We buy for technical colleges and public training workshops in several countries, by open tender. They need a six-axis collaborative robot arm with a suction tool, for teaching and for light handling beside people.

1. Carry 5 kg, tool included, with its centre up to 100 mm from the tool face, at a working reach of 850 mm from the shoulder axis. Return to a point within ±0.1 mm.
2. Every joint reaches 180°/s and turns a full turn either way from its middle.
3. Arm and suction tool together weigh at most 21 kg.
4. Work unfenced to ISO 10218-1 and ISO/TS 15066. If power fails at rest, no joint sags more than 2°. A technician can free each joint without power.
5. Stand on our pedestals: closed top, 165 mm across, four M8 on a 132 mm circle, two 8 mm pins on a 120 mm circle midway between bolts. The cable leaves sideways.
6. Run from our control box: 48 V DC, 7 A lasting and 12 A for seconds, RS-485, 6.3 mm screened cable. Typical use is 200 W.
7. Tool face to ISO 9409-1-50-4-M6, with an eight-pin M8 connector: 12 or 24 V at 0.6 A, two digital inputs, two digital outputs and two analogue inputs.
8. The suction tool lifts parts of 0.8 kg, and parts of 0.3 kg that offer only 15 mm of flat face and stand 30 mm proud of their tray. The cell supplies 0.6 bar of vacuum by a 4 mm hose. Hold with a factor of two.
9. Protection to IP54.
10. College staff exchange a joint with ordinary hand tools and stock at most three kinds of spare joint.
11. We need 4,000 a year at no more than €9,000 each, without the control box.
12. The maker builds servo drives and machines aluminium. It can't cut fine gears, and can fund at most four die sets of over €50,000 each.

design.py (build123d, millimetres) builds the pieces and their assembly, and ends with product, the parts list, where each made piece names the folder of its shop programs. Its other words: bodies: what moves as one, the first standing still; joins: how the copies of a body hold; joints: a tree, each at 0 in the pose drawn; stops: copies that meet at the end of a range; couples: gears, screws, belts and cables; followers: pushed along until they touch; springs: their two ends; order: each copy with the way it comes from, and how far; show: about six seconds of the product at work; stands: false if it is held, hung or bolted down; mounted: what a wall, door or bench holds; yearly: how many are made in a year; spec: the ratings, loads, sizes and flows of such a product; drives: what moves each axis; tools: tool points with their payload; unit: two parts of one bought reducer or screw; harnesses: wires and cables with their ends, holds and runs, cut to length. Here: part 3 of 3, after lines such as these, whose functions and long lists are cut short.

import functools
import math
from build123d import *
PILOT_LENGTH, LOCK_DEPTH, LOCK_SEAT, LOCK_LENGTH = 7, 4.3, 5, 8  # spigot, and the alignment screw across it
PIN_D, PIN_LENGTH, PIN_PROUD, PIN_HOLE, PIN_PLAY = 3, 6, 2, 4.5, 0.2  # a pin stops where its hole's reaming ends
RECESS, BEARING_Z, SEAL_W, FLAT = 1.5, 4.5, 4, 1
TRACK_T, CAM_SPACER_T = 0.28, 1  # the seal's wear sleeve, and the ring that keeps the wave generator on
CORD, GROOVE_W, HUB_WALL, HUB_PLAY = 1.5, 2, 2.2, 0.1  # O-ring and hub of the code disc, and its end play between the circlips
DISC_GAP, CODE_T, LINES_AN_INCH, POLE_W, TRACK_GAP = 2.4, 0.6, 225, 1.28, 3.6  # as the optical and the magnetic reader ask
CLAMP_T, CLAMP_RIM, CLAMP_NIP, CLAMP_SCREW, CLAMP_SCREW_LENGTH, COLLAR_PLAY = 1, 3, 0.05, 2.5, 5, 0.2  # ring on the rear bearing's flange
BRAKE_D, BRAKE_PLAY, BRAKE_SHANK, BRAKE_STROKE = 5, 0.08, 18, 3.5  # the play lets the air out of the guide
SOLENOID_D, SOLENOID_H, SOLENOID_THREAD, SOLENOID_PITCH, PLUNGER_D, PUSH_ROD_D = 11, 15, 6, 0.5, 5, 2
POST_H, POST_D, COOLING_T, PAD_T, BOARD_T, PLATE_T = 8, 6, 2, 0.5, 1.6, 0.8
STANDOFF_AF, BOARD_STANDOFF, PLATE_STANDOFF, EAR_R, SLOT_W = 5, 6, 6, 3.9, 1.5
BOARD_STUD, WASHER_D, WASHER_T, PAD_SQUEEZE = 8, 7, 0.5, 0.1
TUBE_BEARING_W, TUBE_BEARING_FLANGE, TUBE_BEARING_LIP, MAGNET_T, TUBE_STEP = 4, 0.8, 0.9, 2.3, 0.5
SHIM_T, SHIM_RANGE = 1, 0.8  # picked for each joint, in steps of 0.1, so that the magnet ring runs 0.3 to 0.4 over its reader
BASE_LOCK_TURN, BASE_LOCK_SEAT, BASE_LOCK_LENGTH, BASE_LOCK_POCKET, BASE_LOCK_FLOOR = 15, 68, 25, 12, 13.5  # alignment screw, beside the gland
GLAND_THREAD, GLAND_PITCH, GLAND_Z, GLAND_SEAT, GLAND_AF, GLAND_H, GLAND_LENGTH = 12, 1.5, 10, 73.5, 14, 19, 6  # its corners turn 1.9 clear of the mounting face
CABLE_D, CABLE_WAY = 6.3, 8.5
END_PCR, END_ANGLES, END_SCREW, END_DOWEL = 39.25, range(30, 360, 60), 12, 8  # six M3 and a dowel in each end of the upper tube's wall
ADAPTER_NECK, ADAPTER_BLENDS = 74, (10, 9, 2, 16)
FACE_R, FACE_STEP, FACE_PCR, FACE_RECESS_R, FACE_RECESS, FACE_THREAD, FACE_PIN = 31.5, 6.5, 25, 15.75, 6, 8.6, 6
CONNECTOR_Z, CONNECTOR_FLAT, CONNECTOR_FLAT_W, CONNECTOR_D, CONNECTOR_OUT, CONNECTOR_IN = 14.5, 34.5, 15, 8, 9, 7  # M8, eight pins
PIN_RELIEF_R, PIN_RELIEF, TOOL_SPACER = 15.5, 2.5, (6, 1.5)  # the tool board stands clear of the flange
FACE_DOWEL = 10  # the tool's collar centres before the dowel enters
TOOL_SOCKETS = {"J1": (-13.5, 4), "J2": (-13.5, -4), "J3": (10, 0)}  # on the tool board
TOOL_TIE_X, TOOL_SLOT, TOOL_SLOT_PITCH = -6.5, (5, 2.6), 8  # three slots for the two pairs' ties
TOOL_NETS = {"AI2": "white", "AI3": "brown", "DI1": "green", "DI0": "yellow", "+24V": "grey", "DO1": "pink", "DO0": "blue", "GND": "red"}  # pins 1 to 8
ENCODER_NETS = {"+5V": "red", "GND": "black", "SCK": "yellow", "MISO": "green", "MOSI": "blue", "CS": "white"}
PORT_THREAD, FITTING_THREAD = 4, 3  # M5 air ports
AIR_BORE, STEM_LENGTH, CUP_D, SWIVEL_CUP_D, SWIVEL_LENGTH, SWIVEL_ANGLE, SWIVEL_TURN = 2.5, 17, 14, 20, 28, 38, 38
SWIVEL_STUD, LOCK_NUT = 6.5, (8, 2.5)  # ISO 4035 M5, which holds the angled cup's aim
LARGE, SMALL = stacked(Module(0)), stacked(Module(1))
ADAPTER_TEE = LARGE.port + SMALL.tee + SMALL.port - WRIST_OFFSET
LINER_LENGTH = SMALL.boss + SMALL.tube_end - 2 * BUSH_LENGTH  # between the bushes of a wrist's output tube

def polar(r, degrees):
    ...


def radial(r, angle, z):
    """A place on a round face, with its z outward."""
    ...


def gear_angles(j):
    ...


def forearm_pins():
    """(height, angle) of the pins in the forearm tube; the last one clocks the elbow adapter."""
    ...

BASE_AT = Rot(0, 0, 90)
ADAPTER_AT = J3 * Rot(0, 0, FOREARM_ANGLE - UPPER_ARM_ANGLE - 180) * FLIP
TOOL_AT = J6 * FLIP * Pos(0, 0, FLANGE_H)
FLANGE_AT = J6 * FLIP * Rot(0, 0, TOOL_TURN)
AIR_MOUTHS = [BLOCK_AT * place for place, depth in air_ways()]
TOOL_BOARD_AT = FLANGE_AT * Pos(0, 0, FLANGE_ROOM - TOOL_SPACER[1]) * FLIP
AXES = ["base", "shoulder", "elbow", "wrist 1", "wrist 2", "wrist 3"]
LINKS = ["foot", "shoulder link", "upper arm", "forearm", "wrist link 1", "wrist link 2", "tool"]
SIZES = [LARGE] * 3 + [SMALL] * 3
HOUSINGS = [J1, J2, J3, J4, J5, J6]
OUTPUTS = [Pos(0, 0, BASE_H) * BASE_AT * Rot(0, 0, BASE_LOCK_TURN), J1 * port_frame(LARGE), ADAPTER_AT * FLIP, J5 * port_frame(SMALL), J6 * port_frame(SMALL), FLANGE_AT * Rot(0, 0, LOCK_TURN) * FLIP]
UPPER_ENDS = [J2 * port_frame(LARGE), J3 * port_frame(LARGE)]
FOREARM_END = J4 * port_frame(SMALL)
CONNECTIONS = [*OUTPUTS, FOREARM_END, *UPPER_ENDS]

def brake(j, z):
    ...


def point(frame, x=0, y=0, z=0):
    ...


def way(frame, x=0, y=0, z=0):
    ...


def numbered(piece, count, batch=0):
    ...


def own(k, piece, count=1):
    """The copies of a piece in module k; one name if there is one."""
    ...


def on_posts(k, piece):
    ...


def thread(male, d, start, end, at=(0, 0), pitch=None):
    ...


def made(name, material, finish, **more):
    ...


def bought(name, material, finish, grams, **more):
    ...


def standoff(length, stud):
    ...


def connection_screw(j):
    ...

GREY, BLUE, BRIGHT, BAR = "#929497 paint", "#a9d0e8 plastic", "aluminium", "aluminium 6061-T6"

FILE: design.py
def module_pieces(j):
    n, pick = j.name, lambda large, small: large if j is LARGE else small
    gear = f"strain wave reducer, hat type with crossed roller bearing, size {j.gear}, 101 to 1, {j.running} N m nominal, {j.rated} mean, {j.peak} peak"
    motor = f"frameless torque motor {2 * j.stator_r:g} x {j.stack}, bore {2 * j.rotor_r:g}, {j.motor_torque} N m, wound for 48 V and {j.motor_rpm} rpm without load"
    bearing = f"sealed ball bearing {pick(6806, 6803)}-2RS C3, {2 * j.shaft_r:g} x {2 * j.bearing_r} x {j.bearing_w}"
    locating = f"flanged sealed ball bearing {pick('F6806', 'F6803')}-2RS C3, {2 * j.shaft_r:g} x {2 * j.bearing_r} x {j.bearing_w}, flange {2 * j.collar_r:g} x {j.collar_t}"
    steady = f"flanged ball bearing {pick('F6704', 'F6700')}-ZZ, {2 * j.tube_r} x {2 * j.tube_bearing_r:g} x {TUBE_BEARING_W}"
    holes = [thread(False, j.screw, j.hub_z + j.spline_t, j.inner_length + 1.5, polar(j.inner_pcr, angle)) for angle in gear_angles(j)]
    return {
        **made(f"{n} housing", "aluminium A380", GREY, inside="aluminium"),
        **made(f"{n} cap", "PP", BLUE),
        **made(f"{n} gasket", "foam", "black rubber"),  # closed-cell EPDM
        **made(f"{n} slide ring", "PTFE", "#d4d6d8 plastic"),
        **made(f"{n} band", "rubber NBR", "black rubber"),
        **made(f"{n} output flange", BAR, BRIGHT),
        **made(f"{n} output tube", "mild steel S235", "blackened steel", threads=[thread(True, 2 * j.tube_r, j.tube_end, j.tube_end - j.tube_thread, pitch=j.nut_pitch)]),
        **made(f"{n} tube nut", BAR, BRIGHT, threads=[thread(False, 2 * j.tube_r, 0, j.nut_h, pitch=j.nut_pitch)]),
        **made(f"{n} seal carrier", BAR, BRIGHT),
        **made(f"{n} motor shaft", "aluminium 7075-T6", "dark grey anodised aluminium"),
        **made(f"{n} star wheel", "spring steel", "steel"),
        **made(f"{n} clutch hub", "sintered bronze", "bronze"),
        **made(f"{n} clutch washer", "phosphor bronze", "bronze"),
        **made(f"{n} cooling plate", "aluminium 5052-H32", BRIGHT),
        **made(f"{n} thermal pad", "silicone", "grey rubber"),
        **made(f"{n} drive board", "FR4", "black"),
        **made(f"{n} encoder board", "FR4", "black"),
        **made(f"{n} slotted plate", "stainless steel 304", "stainless steel"),
        **made(f"{n} bearing clamp", "stainless steel 304", "stainless steel"),
        f"{n} connection screw": connection_screw(j),
        f"{n} flange screw": {"bought": f"ISO4762 M{j.screw}x{j.inner_length}"},
        f"{n} gear screw": {"bought": f"ISO4762 M{j.screw}x{j.outer_length}"},
        f"{n} circular spline": bought(gear, "ductile iron", "steel", pick(180, 42)),
        f"{n} flexspline": bought(gear, "alloy steel", "steel", pick(95, 36)),
        f"{n} wave generator": bought(gear, "bearing steel", "steel", pick(145, 25)),
        f"{n} output bearing inner ring": bought(gear, "bearing steel", "steel", pick(400, 98), threads=holes),
        f"{n} output bearing outer ring": bought(gear, "bearing steel", "steel", pick(450, 168)),
        f"{n} crossed rollers": bought(gear, "bearing steel", "steel", pick(28, 6)),
        f"{n} output seal": bought(gear, "rubber NBR", "black rubber", pick(4, 2)),
        f"{n} shaft seal": bought(f"rotary shaft seal {2 * j.seal_r} x {j.seal_od} x {SEAL_W}, nbr", "rubber NBR", "black rubber", pick(4, 2)),
        f"{n} seal sleeve": bought(f"shaft wear sleeve {2 * j.seal_r} x {j.track_w}, wall {TRACK_T}, hard and ground free of lead", "stainless steel", "stainless steel", pick(3.4, 1.4)),
        f"{n} cam spacer": bought(f"shim ring {2 * j.shaft_r:g} x {2 * j.cam_seat_r + 2} x {CAM_SPACER_T}, steel", "steel", "steel", pick(2.4, 1.2)),
        f"{n} stator": bought(motor, "laminated silicon steel", "steel", pick(290, 69)),
        f"{n} windings": bought(motor, "copper, potted", "copper", pick(170, 43)),
        f"{n} rotor": bought(motor, "steel ring with neodymium magnets", "nickel", pick(190, 49)),
        f"{n} shaft bearing inner ring": bought(bearing, "bearing steel", "steel", pick(10, 3)),
        f"{n} shaft bearing outer ring": bought(bearing, "bearing steel", "steel", pick(16, 5)),
        f"{n} locating bearing inner ring": bought(locating, "bearing steel", "steel", pick(10, 3)),
        f"{n} locating bearing outer ring": bought(locating, "bearing steel", "steel", pick(18, 6)),
        f"{n} tube bearing inner ring": bought(steady, "bearing steel", "steel", pick(2.2, 0.7)),
        f"{n} tube bearing outer ring": bought(steady, "bearing steel", "steel", pick(4, 1.2)),
        f"{n} wave washer": bought(f"wave spring washer for a {2 * j.bearing_r} mm bore, {pick(75, 40)} N", "spring steel", "steel", pick(1.6, 0.4), flexible=True),
        f"{n} clutch spring": bought(f"disc spring {j.cone_d[1]} x {j.cone_d[0]} x {j.cone_t}, free height {j.cone_free}, {j.cone_newtons} N at {j.cone_fitted}", "spring steel", "blackened steel", pick(3.7, 1.2), flexible=True),
        f"{n} circlip": bought(f"shaft circlip DIN 471 {2 * j.shaft_r:g} x {j.clip_t}, groove {2 * j.clip_groove_r} x {j.clip_t + 0.1:g}", "spring steel", "blackened spring steel", pick(3.2, 0.8), flexible=True),
        f"{n} hub O-ring": {"bought": f"ORING {2 * (j.shaft_r - j.groove_depth):g}x{CORD}"},
        f"{n} wire bush": bought(f"flanged nylon cable bush for a {2 * j.tube_bore_r:g} mm hole, bore {2 * (j.tube_bore_r - j.bush_wall):g}, round lip", "pa66", "black plastic", pick(0.5, 0.15)),
        f"{n} encoder disc": bought(f"reflective optical code disc {2 * j.disc_r:g} mm on a hub with two flats, {j.lines} lines at {LINES_AN_INCH} an inch, with index", "aluminium", "chrome", pick(5, 2.5)),
        f"{n} encoder ring": bought(f"absolute encoder magnet ring {2 * j.magnet_r} x {2 * j.tube_r} x {MAGNET_T}, nonius tracks of {j.pole_pairs} and {j.pole_pairs - 1} pole pairs",
                                    "bonded ferrite on a steel hub", "dark grey", pick(24, 7)),
        f"{n} encoder shim": bought(f"{pick('shim ring DIN 988', 'narrow precision shim ring')} {2 * j.tube_r} x {2 * j.shim_r}, picked from {SHIM_T - SHIM_RANGE:g} to {SHIM_T + SHIM_RANGE:g} thick", "steel", "steel", pick(2.4, 0.3)),
        f"{n} cap standoff": standoff(j.cap_standoff, 5),
    }


def liner(k):
    return [own(k, "tube liner")] if SIZES[k] is SMALL else []


def module_bodies(k):
    """The copies of module k that go with its housing, its output and its rotor."""
    j = SIZES[k]
    housing = [own(k, piece) for piece in ("housing", "cap", "gasket", "slide ring", "band", "flexspline", "output bearing outer ring", "crossed rollers", "output seal", "seal carrier", "shaft seal",
                                           "stator", "windings", "locating bearing outer ring", "bearing clamp", "cooling plate", "thermal pad", "drive board", "encoder board", "tube bearing outer ring", "slotted plate")]
    housing += [*on_posts(k, "Clamp screw"), *own(k, "gear screw", j.gear_screws), *own(k, "cap standoff", len(j.post_angles)), f"Brake spring-{k + 1}", f"Brake solenoid-{k + 1}",
                *on_posts(k, "Board washer"), *on_posts(k, "Board standoff"), *on_posts(k, "Plate standoff"), *on_posts(k, "Cap screw")]
    output = [own(k, piece) for piece in ("output flange", "output tube", "circular spline", "output bearing inner ring", "shaft bearing outer ring", "wave washer",
                                          "encoder shim", "encoder ring", "tube bearing inner ring", "tube nut")]
    output += [*liner(k), *own(k, "flange screw", j.gear_screws), *own(k, "connection screw", 10), *own(k, "wire bush", 2), f"Alignment pin-{k + 1}", *[f"Alignment screw-{k}"][:k]]
    rotor = [own(k, piece) for piece in ("motor shaft", "rotor", "seal sleeve", "wave generator", "cam spacer", "clutch hub", "clutch washer", "clutch spring", "hub O-ring", "encoder disc")]
    rotor += [own(k, "shaft bearing inner ring"), own(k, "locating bearing inner ring"), *own(k, "circlip", 2)]
    return housing, output, rotor


def housing_link(k):
    """Base and shoulder stand on their outputs; from the elbow on, the output carries the next link."""
    return LINKS[k + 1 if k < 2 else k]


def bodies():
    links = {name: [] for name in LINKS}
    for k, axis in enumerate(AXES):
        housing, output, rotor = module_bodies(k)
        links[housing_link(k)] += housing
        links[LINKS[k if k < 2 else k + 1]] += output
        links |= {f"{axis} rotor": rotor, f"{axis} star": [own(k, "star wheel")], f"{axis} brake pin": [f"Brake pin-{k + 1}"], f"{axis} plunger": [f"Solenoid plunger-{k + 1}"]}
    links["foot"] += ["Base-1", "Cable gland-1", "Base alignment screw-1"]
    links["upper arm"] += ["Upper tube-1", *numbered("Upper flange", 2), *numbered("Upper flange screw", 20), *numbered("Upper tube screw", 12), *numbered("Upper tube dowel", 2),
                           "Alignment pin-8", "Alignment pin-9", "Alignment screw-7", "Alignment screw-8", "Upper arm tie-1"]
    links["forearm"] += ["Elbow adapter-1", "Forearm tube-1", "Forearm flange-1", *numbered("Tube pin", 4), *numbered("Small connection screw", 10, 3),
                         "Small slide ring-4", "Small band-4", "Alignment pin-7", "Alignment screw-6", "Forearm tie-1"]
    links["wrist link 2"] += ["Wrist tie-1"]
    links["tool"] += ["Tool flange-1", "Tool connector-1", "Tool board-1", *numbered("Tool board screw", 3), "Tool dowel-1", "Tool spool-1", *numbered("Spool screw", 4), "Tool disc-1",
                      *numbered("Disc screw", 4), "Tool post-1", *numbered("Post screw", 2), "Vacuum block-1", *numbered("Block screw", 2), "Vacuum fitting-1", "Relief valve-1",
                      *numbered("Tool board spacer", 3), "Disc dowel-1", *numbered("Plug screw", 2), *numbered("Cup stem", 2), "Cup lock nut-1", "Angled suction cup-1", "Suction cup-1"]
    return links


def module_joins(k):
    pairs = [("stator", "housing", "glue"), ("rotor", "motor shaft", "glue"), ("wave generator", "motor shaft", "press"), ("output tube", "output flange", "glue"),
             ("seal carrier", "housing", "press"), ("shaft seal", "seal carrier", "press"), ("seal sleeve", "motor shaft", "press"), ("tube bearing outer ring", "slotted plate", "glue"),
             ("shaft bearing inner ring", "motor shaft", "press"), ("locating bearing inner ring", "motor shaft", "press")]
    return [*([own(k, a), own(k, b), how] for a, b, how in pairs),
            *([name, own(k, "motor shaft"), "snap"] for name in own(k, "circlip", 2)), *([name, own(k, "output tube"), "press"] for name in own(k, "wire bush", 2))]

def module_joints(k):
    j, frame, axis = SIZES[k], HOUSINGS[k], AXES[k]
    line = {"at": point(frame, z=j.tee), "axis": way(frame, z=1)}
    slide = {"type": "slide", "on": housing_link(k), "at": point(frame * brake(j, j.pin_z)[0]), "axis": line["axis"], "range": [0, BRAKE_STROKE]}
    # The controller keeps the links apart: folded right in, the elbow brings the wrist against the base joint,
    # and with the tool within 47 degrees of pointing away from the forearm, wrist 1 swings the last cap against the tube.
    return [{"name": axis, "type": "hinge", "on": LINKS[k], "moves": LINKS[k + 1], **line, "range": [-360, 360]},
            {"name": f"{axis} rotor", "type": "hinge", "on": housing_link(k), "moves": f"{axis} rotor", **line},
            {"name": f"{axis} clutch", "type": "hinge", "on": f"{axis} rotor", "moves": f"{axis} star", **line, "holds_by": [own(k, "clutch washer"), own(k, "star wheel")]},
            {"name": f"{axis} solenoid", "moves": f"{axis} plunger", **slide}, {"name": f"{axis} brake", "moves": f"{axis} brake pin", **slide}]


def put(copies, frame, travel, side=1):
    """A step in which copies come along a frame's z (side 1) or from behind it (-1)."""
    return {"put": copies if isinstance(copies, list) else [copies], "from": way(frame, z=side), "travel": travel}


def group(name, first, *steps):
    return {"group": name, "steps": [{"put": [first]}, *steps]}


def connection_steps(n):
    """Pin and screws of connection n, backed off two turns for the keyholes; the upper tube's screws come later."""
    pin = put(f"Alignment pin-{n + 1}", CONNECTIONS[n], 20)
    size, batch = ("Large", n) if n < 3 else ("Small", n - 3)
    return [pin] if n > 6 else [pin, put(numbered(f"{size} connection screw", 10, batch), CONNECTIONS[n], 20)]


def module_steps(k, port):
    """Motor and gear go in from the output end, brake and electronics from the cap end.

    The shaft is pressed into the clamped rear bearing while a sleeve backs its inner ring.
    Wave generator and front bearing are pressed on by their bores while the shaft's tail stands on an anvil; the output flange then slides over that bearing.
    A depth gauge from the reader's top to the output tube's shoulder picks the encoder's shim.
    """
    j, frame, axis = SIZES[k], HOUSINGS[k], AXES[k]
    front, rear = lambda *copies: put(list(copies), frame, j.top, -1), lambda *copies: put(list(copies), frame, j.top)
    mine = functools.partial(own, k)
    clips, bushes, rings = mine("circlip", 2), mine("wire bush", 2), lambda bearing: (mine(f"{bearing} inner ring"), mine(f"{bearing} outer ring"))
    gear = [mine(piece) for piece in ("flexspline", "circular spline", "wave generator", "output bearing inner ring", "output bearing outer ring", "crossed rollers", "output seal")]
    return [
        group(f"{axis} shaft", mine("motor shaft"), front(mine("seal sleeve")), rear(mine("rotor"))),
        group(f"{axis} seal", mine("seal carrier"), front(mine("shaft seal"))),
        group(f"{axis} output", mine("output flange"), rear(mine("output tube")), front(bushes[0]), *map(rear, liner(k)), rear(mine("wave washer"))),
        group(f"{axis} brake", mine("cooling plate"), rear(f"Brake solenoid-{k + 1}", f"Solenoid plunger-{k + 1}")),
        group(f"{axis} module", mine("housing"), front(mine("stator"), mine("windings")), rear(*rings("locating bearing")), rear(mine("bearing clamp")), rear(*on_posts(k, "Clamp screw")),
              front(f"@{axis} shaft"), front(f"@{axis} seal"),
              front(*gear), front(*mine("gear screw", j.gear_screws)), front(mine("cam spacer")), front(*rings("shaft bearing")), front(f"@{axis} output"), front(*mine("flange screw", j.gear_screws)),
              rear(f"Brake spring-{k + 1}"), rear(f"Brake pin-{k + 1}"), *(rear(mine(piece)) for piece in ("clutch hub", "star wheel", "clutch washer", "clutch spring")), rear(clips[0]), rear(f"@{axis} brake"),
              rear(mine("thermal pad")), rear(*on_posts(k, "Board washer")), rear(mine("drive board")), rear(*on_posts(k, "Board standoff")),
              rear(mine("hub O-ring")), rear(mine("encoder disc")), rear(clips[1]), rear(mine("encoder board")), rear(*on_posts(k, "Plate standoff")), rear(mine("encoder shim")), rear(mine("encoder ring")),
              rear(mine("slotted plate")), rear(*rings("tube bearing")), rear(mine("tube nut")), rear(bushes[1]), rear(*mine("cap standoff", len(j.post_angles))), front(mine("slide ring")),
              *connection_steps(port))]


def connect(name, n, j, side, twist=True):
    """Heads through the keyholes of connection n, a twist to the stop, then the alignment screw."""
    frame = CONNECTIONS[n]
    step = put(f"@{name}", frame, 40, side)
    if twist:
        step["turn"] = {"at": point(frame), "axis": way(frame, z=1), "angle": -side * j.twist}
    return [step, put(f"Alignment screw-{n}" if n else "Base alignment screw-1", frame * Rot(0, 90, 0), 40)]


def flange_screws(end):
    """The screws of one end of the upper tube are brought in from its two sides."""
    return [{"put": numbered("Upper flange screw", 5, 2 * end + n), "path": [way(UPPER_ENDS[end], z=20), way(UPPER_ENDS[end], y=side * 60)]} for n, side in enumerate((1, -1))]


def order():
    return [
        {"put": ["Base-1"]}, put("Cable gland-1", BASE_AT * Rot(0, 90, 0), 20), *connection_steps(0),
        *module_steps(0, 1), *connect("base module", 0, LARGE, 1),
        *module_steps(1, 7), *connect("shoulder module", 1, LARGE, 1),
        group("upper tube", "Upper tube-1", *(put(copies, UPPER_ENDS[n], 40, -1) for n in (0, 1) for copies in (f"Upper tube dowel-{n + 1}", f"Upper flange-{n + 1}", numbered("Upper tube screw", 6, n)))),
        *connect("upper tube", 7, LARGE, 1, False), *flange_screws(0),
        *module_steps(2, 8), *connect("elbow module", 8, LARGE, -1, False), *flange_screws(1),
        group("forearm", "Elbow adapter-1", put("Forearm tube-1", FOREARM_END, 40, -1), put("Forearm flange-1", FOREARM_END, 40, -1),
              *(put(f"Tube pin-{n + 1}", FOREARM_END * radial(0, angle, z), 15) for n, (z, angle) in enumerate(forearm_pins())),
              put("Small slide ring-4", FOREARM_END, 20, -1), *connection_steps(2)),
        *connect("forearm", 2, LARGE, -1),
        *module_steps(3, 6), *connect("wrist 1 module", 6, SMALL, -1),
        *module_steps(4, 3), *connect("wrist 2 module", 3, SMALL, -1),
        *module_steps(5, 4), *connect("wrist 3 module", 4, SMALL, -1),
        group("tool flange", "Tool flange-1", put(numbered("Tool board spacer", 3), TOOL_BOARD_AT, 30), put("Tool board-1", TOOL_BOARD_AT, 30), put(numbered("Tool board screw", 3), TOOL_BOARD_AT, 30),
              put("Tool connector-1", FLANGE_AT * Rot(0, 90, 0), 20), *connection_steps(5)),
        *connect("tool flange", 5, SMALL, -1),
        {"put": [*numbered("Large band", 3), *numbered("Small band", 4)], "in_place": "opened"},
        *(put(copies, HOUSINGS[k], 60) for k in range(6) for copies in (own(k, "gasket"), own(k, "cap"), on_posts(k, "Cap screw"))),
        put("Tool dowel-1", TOOL_AT, 20), put("Tool spool-1", TOOL_AT, 20), put(numbered("Spool screw", 4), TOOL_AT, 50), put("Disc dowel-1", TOOL_AT, 20),
        group("angled cup", "Angled suction cup-1", put("Cup lock nut-1", TOOL_AT, 20, -1)),
        group("suction head", "Tool disc-1", put("Tool post-1", TOOL_AT, 20), put(numbered("Post screw", 2), TOOL_AT, 30, -1),
              put("Vacuum block-1", TOOL_AT * Rot(90, 0, 0), 30), put(numbered("Block screw", 2), TOOL_AT * Rot(90, 0, 0), 30),
              put(["Vacuum fitting-1", "Relief valve-1", "Plug screw-1"], AIR_MOUTHS[0], 30), put(numbered("Cup stem", 2), TOOL_AT, 20),
              put("Plug screw-2", AIR_MOUTHS[5], 20), put("Suction cup-1", TOOL_AT, 20), put("@angled cup", TOOL_AT, 20)),
        put("@suction head", TOOL_AT, 20), *({"put": numbered("Disc screw", 2, n), "path": [way(TOOL_AT, z=30), way(TOOL_AT, y=side * 40)]} for n, side in enumerate((1, -1))),
        {"put": ["Upper arm tie-1", "Forearm tie-1", "Wrist tie-1"], "in_place": "tied"}]


# ---------------------------------------------------------------- wiring
SOCKETS = {"port_power": "J1", "tube_power": "J2", "port_bus": "J3", "tube_bus": "J4", "motor": "J5", "brake": "J6", "encoder": "J7", "wrist_power": "J8"}
PAIRS = {"power": (("+48V", "red"), ("GND", "black")), "bus": (("BUS_A", "white"), ("BUS_B", "blue"))}
BUS_WIRE, BUS_AMPS, TOOL_LEADS, TOOL_TAILS = "AWG28", 0.06, 26, {"power": 6, "bus": 6.6}
WRIST_WIRE = "AWG26"  # fine-stranded and thin-walled, it bears 3500 degrees a metre: a whole turn in the PTFE liner of a wrist's tube and the straight lengths at its mouths
CHAIN = {  # board and side at both ends, the step that it follows, the power pair's size and amps, free lengths of power and bus pair between their ties
    "Shoulder": ((0, "port"), (1, "tube"), "@shoulder module", "AWG18", 6, 295, 282),
    "Upper arm": ((1, "port"), (2, "port"), "@upper tube", "AWG18", 4.5, 475, 490),
    "Forearm": ((2, "tube"), (3, "port"), "@forearm", "AWG22", 3, 655, 730),
    "Wrist 1": ((3, "tube"), (4, "port"), "@wrist 2 module", WRIST_WIRE, 2, 220, 218),
    "Wrist 2": ((4, "tube"), (5, "port"), "@wrist 3 module", WRIST_WIRE, 1.2, 220, 218),
    "Wrist 3": ((5, "tube"), None, "@tool flange", WRIST_WIRE, 0.4, 180, 172)}
BUNDLE = {"AWG18": 4.6, "0.75 mm2": 4.7, "AWG22": 3.3, WRIST_WIRE: 2, BUS_WIRE: 1.9}  # across a pair
CABLE_OUTSIDE, CABLE_JACKET, CABLE_CORES = 90, 40, {"power": 262, "bus": 240}  # free lengths, the first two from the gland's middle, the cores' from the jacket's end to their ties


def drive_socket(k, name):
    return {"board": own(k, "drive board"), "ref": SOCKETS[name]}


def lane(k, side, pair, size):
    """A pair's end on board k, its tie round the rim of the rear plate, and its way from there to the mouth of the port or of the output tube."""
    j, frame = SIZES[k], HOUSINGS[k]
    plug = "wrist_power" if (k, side, pair) == (2, "tube", "power") else f"{side}_{pair}"
    angle, rim, z = j.plugs[plug] - j.tie_turn, (j.slots[-1] + SLOT_W / 2 + j.plate_r) / 2, j.plate_z + PLATE_T + BUNDLE[size] / 2 + 0.3
    tie = {"tie": own(k, "slotted plate"), "at": point(frame, *polar(rim, angle), z), "along": way(frame, *polar(1, angle - 90))}
    y = j.tube_bore_r / (3 if pair == "power" else -2.3)
    if side == "tube":  # a loop under the cap takes up the twist
        sweep, crest = j.loop[pair], (j.tube_end + j.top) / 2 + 1
        points = [point(frame, *polar(share * rim, angle - n * sweep / 3), min(z + n * (crest - z) / 2, crest)) for n, share in enumerate((0.95, 0.8, 0.45), 1)]
        bore = OUTPUTS[k] if j is SMALL else frame  # in a narrow tube the pairs lie side by side as they leave it
        points += [point(bore, 0, -y, share * (j.tube_end - 2)) for share in (1, 0.75, 0.5, 0.25, 0)]
    else:
        y, r, post = math.copysign(j.notch_w / 4, y), j.notch_r + 3.5, j.post_angles[-1]
        points = [point(frame, r - 5, y, z), point(frame, r, y, j.board_z + 5), point(frame, r, y, j.tee + 12), point(frame, j.port - j.boss - 4, y, j.tee + 1)]
        if pair == "bus":  # this one is tied upright to the last cap standoff
            at = point(frame * Rot(0, 0, post), j.post_r, (STANDOFF_AF + BUNDLE[size]) / 2 + 0.7, j.plate_z + 5)
            tie = {"tie": own(k, "cap standoff", len(j.post_angles))[-1], "at": at, "along": way(frame, z=1)}
            points[0] = point(frame, *polar(j.plug_r + 2, (post - 360) / 3), j.plate_z + 8)
    return drive_socket(k, plug) | {"fitted_in_place": j is SMALL and side == "tube"}, tie, j.tails[plug], points


def chain_harness(name, pair):
    """Tied at both ends, so that twist and weight stay off the crimps. Plugs pass the ports and the large tubes; a small tube takes the bare contacts, and the housing follows."""
    first, second, step, size, amps, length, bus_length = CHAIN[name]
    kind = "flex" if size == WRIST_WIRE else "silicone"
    size, amps, length, pads, y = (size, amps, length, "J1", 4) if pair == "power" else (BUS_WIRE, BUS_AMPS, bus_length, "J2", -4)
    a, a_tie, a_tail, points = lane(*first, pair, size)
    if name == "Forearm":
        points += [point(ADAPTER_AT, 10, y, ADAPTER_TEE - 15), point(ADAPTER_AT, ADAPTER_NECK, y, ADAPTER_TEE)]
    if second:  # laid through the open link, and plugged once the next module is on
        b, b_tie, b_tail, back = lane(*second, pair, size)
        b["after"] = b_tie["after"] = f"@{AXES[second[0]]} module"
    else:  # soldered into the tool board, bent over and tied between two of its slots
        b = {"board": "Tool board-1", "ref": pads, "out": way(TOOL_BOARD_AT * Rot(0, -30, 0), x=1), "after": "Tool connector-1"}
        b_tail, back = TOOL_TAILS[pair], [point(TOOL_BOARD_AT, 1, y, BOARD_T + 4), point(TOOL_BOARD_AT, 3, 0.7 * y, BOARD_T + 9)]
        at = point(TOOL_BOARD_AT, TOOL_TIE_X, TOOL_SOCKETS[pads][1], BOARD_T + BUNDLE[size] / 2 + 1)
        b_tie = {"tie": "Tool board-1", "at": at, "along": way(TOOL_BOARD_AT, x=1), "after": "Tool connector-1"}
    nets = {"+48V": "FUSED>+48V"} if first[0] >= AXES.index("elbow") else {}
    via = ["a", a_tail, "tie a", length, *points, *back[::-1], "tie b", b_tail, "b"]
    return {"name": f"{name} {pair}", "after": step, "ends": {"a": a, "b": b}, "holds": {"tie a": a_tie, "tie b": b_tie},
            "runs": [{"via": via, "cover": "twisted"} if pair == "bus" else via],
            "wires": [[nets.get(net, net), f"a.{pin}", f"b.{pin}", f"{size} {kind} {colour}", amps] for pin, (net, colour) in enumerate(PAIRS[pair], 1)]}


def robot_cable():
    """From the control box, through the gland into the open base; its cores go up the base joint's tube as that is set down, and get their housings there."""
    at, inward = lambda x: point(BASE_AT, GLAND_SEAT + GLAND_H / 2 + x, 0, GLAND_Z), way(BASE_AT, x=-1)
    cores = [(pair, pin, net, colour, *(("0.75 mm2", 7) if pair == "power" else ("0.14 mm2", BUS_AMPS))) for pair in PAIRS for pin, (net, colour) in enumerate(PAIRS[pair], 1)]
    later, ends, ties, runs = {"after": "@base module"}, {}, {}, {}
    for pair, size in zip(PAIRS, ("0.75 mm2", BUS_WIRE)):
        end, tie, tail, points = lane(0, "tube", pair, size)
        ends[pair], ties[f"{pair} tie"], runs[pair] = end | later | {"fitted_in_place": True}, tie | later, [pair, tail, f"{pair} tie", CABLE_CORES[pair], *points, "strip"]
    return {"name": "Robot cable", "after": "Cable gland-1",
            "ends": {"box": {"by": "open", "at": at(CABLE_OUTSIDE), "out": inward}, "strip": {"by": "strip", "at": at(-CABLE_JACKET), "along": inward}, **ends},
            "holds": {"gland": {"by": "Cable gland-1", "at": at(0), "along": inward}, **ties},
            "runs": [["box", CABLE_OUTSIDE, "gland", CABLE_JACKET, "strip"], runs["power"], {"via": runs["bus"], "cover": "twisted"}],
            "cables": [{"kind": "4x0.75 screened robot cable", "d": CABLE_D, "from": "box", "to": "strip",
                        "cores": [[net, str(n), str(n), f"{colour} {size}", amps] for n, (pair, pin, net, colour, size, amps) in enumerate(cores, 1)]}],
            "wires": [[net, f"strip.{n}", f"{pair}.{pin}", f"{size} flex {colour}", amps] for n, (pair, pin, net, colour, size, amps) in enumerate(cores, 1)]}


def module_harnesses(k):
    """The leads of motor and brake solenoid, and the link from the encoder board."""
    j, frame, name = SIZES[k], HOUSINGS[k], AXES[k].capitalize()
    window, solenoid = frame * Rot(0, 0, j.lead_angle), frame * brake(j, j.cooling_z + COOLING_T + SOLENOID_H)[0]
    crest = lambda first, second, height: point(frame, *polar(j.plug_r + 1, (first + second) / 2), j.board_z + height)
    kinds = {
        "motor": ({"on": own(k, "windings"), "by": "lead", "at": point(window, j.stator_r - j.bare, 0, j.stack_top + j.winding / 2), "out": way(window, x=1), "row": way(window, y=1), "pitch": j.lead_pitch},
                  [point(window, j.sleeve_r + 4, 0, j.cooling_z), point(window, j.sleeve_r + 4, 0, j.board_z + 15), crest(j.lead_angle, j.plugs["motor"], j.lead_crest)],
                  [(net, f"{j.lead} PTFE {colour}", j.motor_amps) for net, colour in zip("UVW", ("red", "white", "black"))]),
        "brake": ({"on": f"Brake solenoid-{k + 1}", "by": "lead", "at": point(solenoid, y=-3.5), "out": way(solenoid, z=1), "row": way(solenoid, x=1), "pitch": 1},
                  [crest(j.brake_angle - 5, j.plugs["brake"], 22)], [("+48V", "AWG28 PTFE red", 0.13), ("BRAKE", "AWG28 PTFE black", 0.13)]),
        "encoder": ({"board": own(k, "encoder board"), "ref": "J1"}, [crest(j.reader_plug_angle, j.plugs["encoder"], 23)],
                    [(net, f"AWG30 PTFE {colour}", 0.02) for net, colour in ENCODER_NETS.items()])}
    return [{"name": f"{name} {kind}", "after": own(k, "slotted plate"), "ends": {"a": end, "b": drive_socket(k, kind) | {"fitted_in_place": kind == "motor"}},
             "runs": [["a", j.free_lengths[kind], *points, "b"]],
             "wires": [[net, f"a.{pin}", f"b.{pin}", wire, amps] for pin, (net, wire, amps) in enumerate(wires, 1)]} for kind, (end, points, wires) in kinds.items()]


def tool_leads():
    back = FLANGE_AT * radial(CONNECTOR_FLAT - CONNECTOR_IN, 0, CONNECTOR_Z)
    pins = {str(n + 1): point(back, *polar(1.9 if n < 7 else 0, n * 360 / 7)) for n in range(8)}
    return {"name": "Tool leads", "after": "Tool connector-1",
            "ends": {"a": {"on": "Tool connector-1", "by": "lead", "at": point(back), "out": way(back, z=-1), "pins": pins}, "b": {"board": "Tool board-1", "ref": "J3"}},
            "runs": [["a", TOOL_LEADS, point(FLANGE_AT, 15.5, 0, 8), "b"]],
            "wires": [[net, f"a.{pin}", f"b.{pin}", f"AWG28 PTFE {colour}", 0.6 if net in ("+24V", "GND") else 0.1] for pin, (net, colour) in enumerate(TOOL_NETS.items(), 1)]}


PINNED = ["Base-1", "Large housing-1", "Elbow adapter-1", "Small housing-2", "Small housing-3", "Tool flange-1", "Small housing-1", "Large housing-2", "Large housing-3"]
SOLENOID = "tubular push solenoid 12 V 1.5 W, 11 x 15, stroke 3.5, cone pole, through rod; pulls in with 2 N on 48 V for 0.1 s, holds with 2 N"
M5_STUD = thread(True, 5, 0, -FITTING_THREAD)

product = {
    "name": "Six-axis collaborative robot arm, 5 kg, 850 mm, with suction tool",
    "yearly": 4000,
    "pieces": {
        **module_pieces(LARGE), **module_pieces(SMALL),
        **made("Base", BAR, BRIGHT),
        **made("Brake pin", "case-hardening steel 16MnCr5", "steel"),
        **made("Brake spring", "spring steel", "steel"),
        **made("Upper tube", "aluminium 6063-T6", BRIGHT),
        **made("Upper flange", BAR, BRIGHT),
        **made("Elbow adapter", "aluminium A380", GREY, inside="aluminium"),
        **made("Forearm tube", "aluminium 6063-T6", BRIGHT),
        **made("Forearm flange", BAR, BRIGHT),
        **made("Tool flange", BAR, BRIGHT),
        **made("Tool board", "FR4", "black"),
        **made("Tool spool", BAR, BRIGHT),
        **made("Tool disc", BAR, BRIGHT),
        **made("Tool post", BAR, BRIGHT),
        **made("Vacuum block", BAR, BRIGHT),
        "Small tube liner": bought(f"PTFE tube 8 x 7, cut to {LINER_LENGTH:g}", "PTFE", "white plastic", 2.2),
        "Cable gland": bought(f"EMC screwed gland M{GLAND_THREAD} x {GLAND_PITCH} for screened cable of 3 to 6.5 mm", "brass", "nickel", 15, threads=[thread(True, GLAND_THREAD, 0, -GLAND_LENGTH, pitch=GLAND_PITCH)]),
        "Brake solenoid": bought(SOLENOID, "steel", "zinc steel", 8, threads=[thread(True, SOLENOID_THREAD, 0, -COOLING_T, pitch=SOLENOID_PITCH)]),
        "Solenoid plunger": bought(SOLENOID, "steel", "steel", 1.5),
        "Board washer": {"bought": "ISO7089 M3"},
        "Board standoff": standoff(BOARD_STANDOFF, BOARD_STUD),
        "Plate standoff": standoff(PLATE_STANDOFF, 6),
        "Clamp screw": {"bought": f"ISO7380 M{CLAMP_SCREW}x{CLAMP_SCREW_LENGTH}"},
        "Cap screw": bought("self-sealing button head screw M3 x 6, hexagon socket, O-ring in a groove under the head", "stainless steel", "stainless steel", 0.5, threads=[thread(True, 3, 0, -6)]),
        "Alignment pin": {"bought": f"ISO2338 {PIN_D}x{PIN_LENGTH}"},
        "Alignment screw": {"bought": f"ISO4762 M3x{LOCK_LENGTH}", "finish": "stainless steel"},
        "Base alignment screw": {"bought": f"ISO4762 M3x{BASE_LOCK_LENGTH}", "finish": "stainless steel"},
        "Upper flange screw": connection_screw(LARGE),
        "Upper tube screw": {"bought": f"ISO4762 M3x{END_SCREW}"},
        "Upper tube dowel": {"bought": f"ISO2338 {PIN_D}x{END_DOWEL}"},
        "Tube pin": {"bought": f"ISO2338 {PIN_D}x{PIN_LENGTH}"},
        "Tool connector": bought("circular connector M8, 8 pins, male, panel, with leads, 30 V 1.5 A", "brass", "nickel", 5, threads=[thread(True, CONNECTOR_D, 0, -CONNECTOR_IN, pitch=1)]),
        "Tool board spacer": bought(f"round spacer M3 x {TOOL_SPACER[1]}, bore 3.2, outside {TOOL_SPACER[0]}, nylon", "pa66", "white plastic", 0.04),
        "Tool board screw": {"bought": "ISO7380 M3x8"},
        "Tool dowel": {"bought": f"ISO2338 {FACE_PIN}x{FACE_DOWEL}"},
        "Disc dowel": {"bought": f"ISO2338 {PIN_D}x{PIN_LENGTH}"},
        "Spool screw": {"bought": "ISO4762 M6x16", "finish": "stainless steel"},
        "Disc screw": {"bought": "ISO4762 M4x25", "finish": "stainless steel"},
        "Post screw": {"bought": "ISO4762 M5x20"},
        "Block screw": {"bought": "ISO4762 M4x20", "finish": "stainless steel"},
        # The hose, the ejector and the valve that switches it belong to the cell; the M5 studs are set with thread sealant
        "Vacuum fitting": bought("push-in fitting M5 for 4 mm tube", "brass", "brass", 5, threads=[M5_STUD]),
        "Relief valve": bought("vacuum relief valve M5, 0.7 bar", "aluminium", "black", 3, threads=[M5_STUD]),
        "Plug screw": bought("sealing plug M5, hexagon socket", "steel", "blackened steel", 0.4, threads=[M5_STUD]),
        "Cup stem": bought("suction cup holder M5, 17 mm, with a vacuum saver that shuts off an uncovered cup", "steel", "blackened steel", 7, threads=[M5_STUD, thread(False, 5, STEM_LENGTH, STEM_LENGTH - 5)]),
        "Suction cup": bought(f"vacuum suction cup {CUP_D} mm, polyurethane, M5 male", "polyurethane on brass", "#b9a24e plastic", 2.6, threads=[M5_STUD]),
        "Angled suction cup": bought(f"vacuum suction cup {SWIVEL_CUP_D} mm, polyurethane, on an angled brass stem, M5 male", "polyurethane on brass", "#b9a24e plastic", 10, threads=[thread(True, 5, 0, -SWIVEL_STUD)]),
        "Cup lock nut": {"bought": "ISO4035 M5", "finish": "brass"},
        **{name: bought("cable tie 3.6 x 300, nylon", "pa66", "black plastic", 1.4) for name in ("Upper arm tie", "Forearm tie", "Wrist tie")},
    },
    "bodies": bodies(),
    # Screws, standoffs and tube nuts are set with medium threadlocker
    "joins": [
        *(join for k in range(6) for join in module_joins(k)),
        *([f"Alignment pin-{n + 1}", host, "press"] for n, host in enumerate(PINNED)),
        *([flange, "Upper tube-1", "glue"] for flange in numbered("Upper flange", 2)),
        ["Elbow adapter-1", "Forearm tube-1", "glue"], ["Forearm flange-1", "Forearm tube-1", "glue"],
        *([pin, "Forearm tube-1", "press"] for pin in numbered("Tube pin", 4)), ["Tool dowel-1", "Tool flange-1", "press"],
        *([pin, "Upper tube-1", "glue"] for pin in numbered("Upper tube dowel", 2)), ["Disc dowel-1", "Tool spool-1", "press"],  # the tube's dowels are set in retaining compound
        *([pin, "Forearm flange-1", "glue"] for pin in numbered("Tube pin", 3)), ["Tube pin-4", "Elbow adapter-1", "glue"],
        ["Upper arm tie-1", "Upper tube-1", "tie"], ["Forearm tie-1", "Forearm tube-1", "tie"], ["Wrist tie-1", "Small housing-3", "tie"]],
    "joints": [module_joints(k)[kind] for kind in range(5) for k in range(6)],
    "stops": [{"joint": f"{axis} solenoid", "at": at, "between": [f"Solenoid plunger-{k + 1}", f"Brake solenoid-{k + 1}"]} for k, axis in enumerate(AXES) for at in (0, BRAKE_STROKE)],
    "followers": [{"joint": f"{axis} brake", "between": [f"Brake pin-{k + 1}", f"Solenoid plunger-{k + 1}"], "toward": 1} for k, axis in enumerate(AXES)],
    "springs": [{"copy": f"Brake spring-{k + 1}", "from": [housing_link(k), point(HOUSINGS[k] * brake(j, j.spring_z)[0])],
                 "to": [f"{AXES[k]} brake pin", point(HOUSINGS[k] * brake(j, j.pin_z - BRAKE_SHANK)[0])]} for k, j in enumerate(SIZES)],
    "couples": [{"follows": f"{axis} rotor", "drive": axis, "ratio": -101 if k < 2 else 101, "between": [own(k, "wave generator"), own(k, "flexspline" if k < 2 else "circular spline")], "unit": True}
                for k, axis in enumerate(AXES)],
    "drives": [{"joint": AXES[k], "by": [own(k, "stator"), own(k, "rotor")], "rated": j.rated, "peak": j.peak, "speed": 180, "brake": True} for k, j in enumerate(SIZES)],
    "tools": [{"on": "Tool flange-1", "at": point(TOOL_AT), "payload_kg": 5}],  # the rated 850 mm is the working reach; stretched out, the face lies further
    # Rails: 48 V, 7 A (12 A for seconds) from the control box, which trips at a lasting 8 A and absorbs the braking energy, by the robot cable and the AWG18 pairs.
    # The forearm's AWG22 pair starts behind the 4 A fuse F1 of the elbow's board, and each wrist's AWG26 pair behind the slow 2.5 A fuse F1 of its own board.
    # A wrist's board takes its supply at a Nano-Fit socket and passes it on at a JST XA, so the two leads can't change places.
    # Above 54 V each drive shorts its windings and returns nothing, and its D3 clamps what is left.
    # On each drive board U4 makes 12 V, 0.15 A (gate driver), the converter U7 5 V, 0.2 A (output encoder) and U5 3.3 V, 0.13 A (controllers, bus, motor encoder).
    # On the tool board, behind its 1 A fuse, U4 makes 12 or 24 V, 0.6 A, which the electronic fuse U6 switches to the tool connector and limits to 0.75 A, and the converter U5 3.3 V, 0.07 A.
    # Each motor: half bridges Q1 to Q6 of its own drive board, by its "motor" leads and their plug (large: AWG14 and Mega-Fit, 20 A; small: AWG22 and Nano-Fit, 6 A); R16 takes their temperature.
    # The first controller U1 reads two phase currents by U12 and U13. Every amplifier has a pair of sense tracks from its shunt's pads.
    # Each brake: Q7 and Q8 in series, by its "brake" leads, 48 V for 0.1 s and then a quarter of the time; it falls in without power.
    # Motor encoder: U6 on the drive board. Output encoder: the encoder board, by the "encoder" link. Commands: RS-485, by the twisted bus pairs.
    # The second controller U8 reads both encoders, the bus and, by U9 to U11, all three phase currents. If they disagree or the torque is over its limit,
    # it takes the gate driver's supply and the brake's current away; it reads that supply back by R22.
    # The stop button is on the pendant: the control box slows the arm, then takes the 48 V off the robot cable.
    "harnesses": [robot_cable(), *(chain_harness(name, pair) for name in CHAIN for pair in PAIRS), *(harness for k in range(6) for harness in module_harnesses(k)), tool_leads()],
    "order": order(),
    "show": [
        {"move": {"shoulder": -45, "elbow": 15, "wrist 1": 4.7, "wrist 2": -8}, "seconds": 1.4},
        {"move": {"shoulder": -20, "elbow": 15, "wrist 1": 29.7}, "seconds": 0.8},
        {"move": {"base": -80, "wrist 2": 35, "wrist 3": 360}, "seconds": 3.2},
        {"move": {"shoulder": -60, "elbow": 40, "wrist 1": 14.7, "wrist 2": -8}, "seconds": 1},
        {"move": {axis: 0 for axis in AXES[:5]}, "seconds": 1.4}],
    "stands": False,
    "mounted": ["Base-1"],
    "spec": {"grams": 18400 + 600, "volts": 48, "watts": 200, "ip": 54,  # the arm, and an estimate for the suction tool
             "mates": [["Base-1", "PCD 132"], ["Tool flange-1", "PCD 50"]],
             "loads": [{"on": "Tool flange-1", "newtons": 49, "way": [0, 0, -1], "at": point(TOOL_AT)}],
             "flows": [{"of": "air", "bar": 0.7, "in": point(AIR_MOUTHS[n], z=STEM_LENGTH / 2), "out": point(AIR_MOUTHS[0], z=10), "bore": 2} for n in (3, 4)]},
}
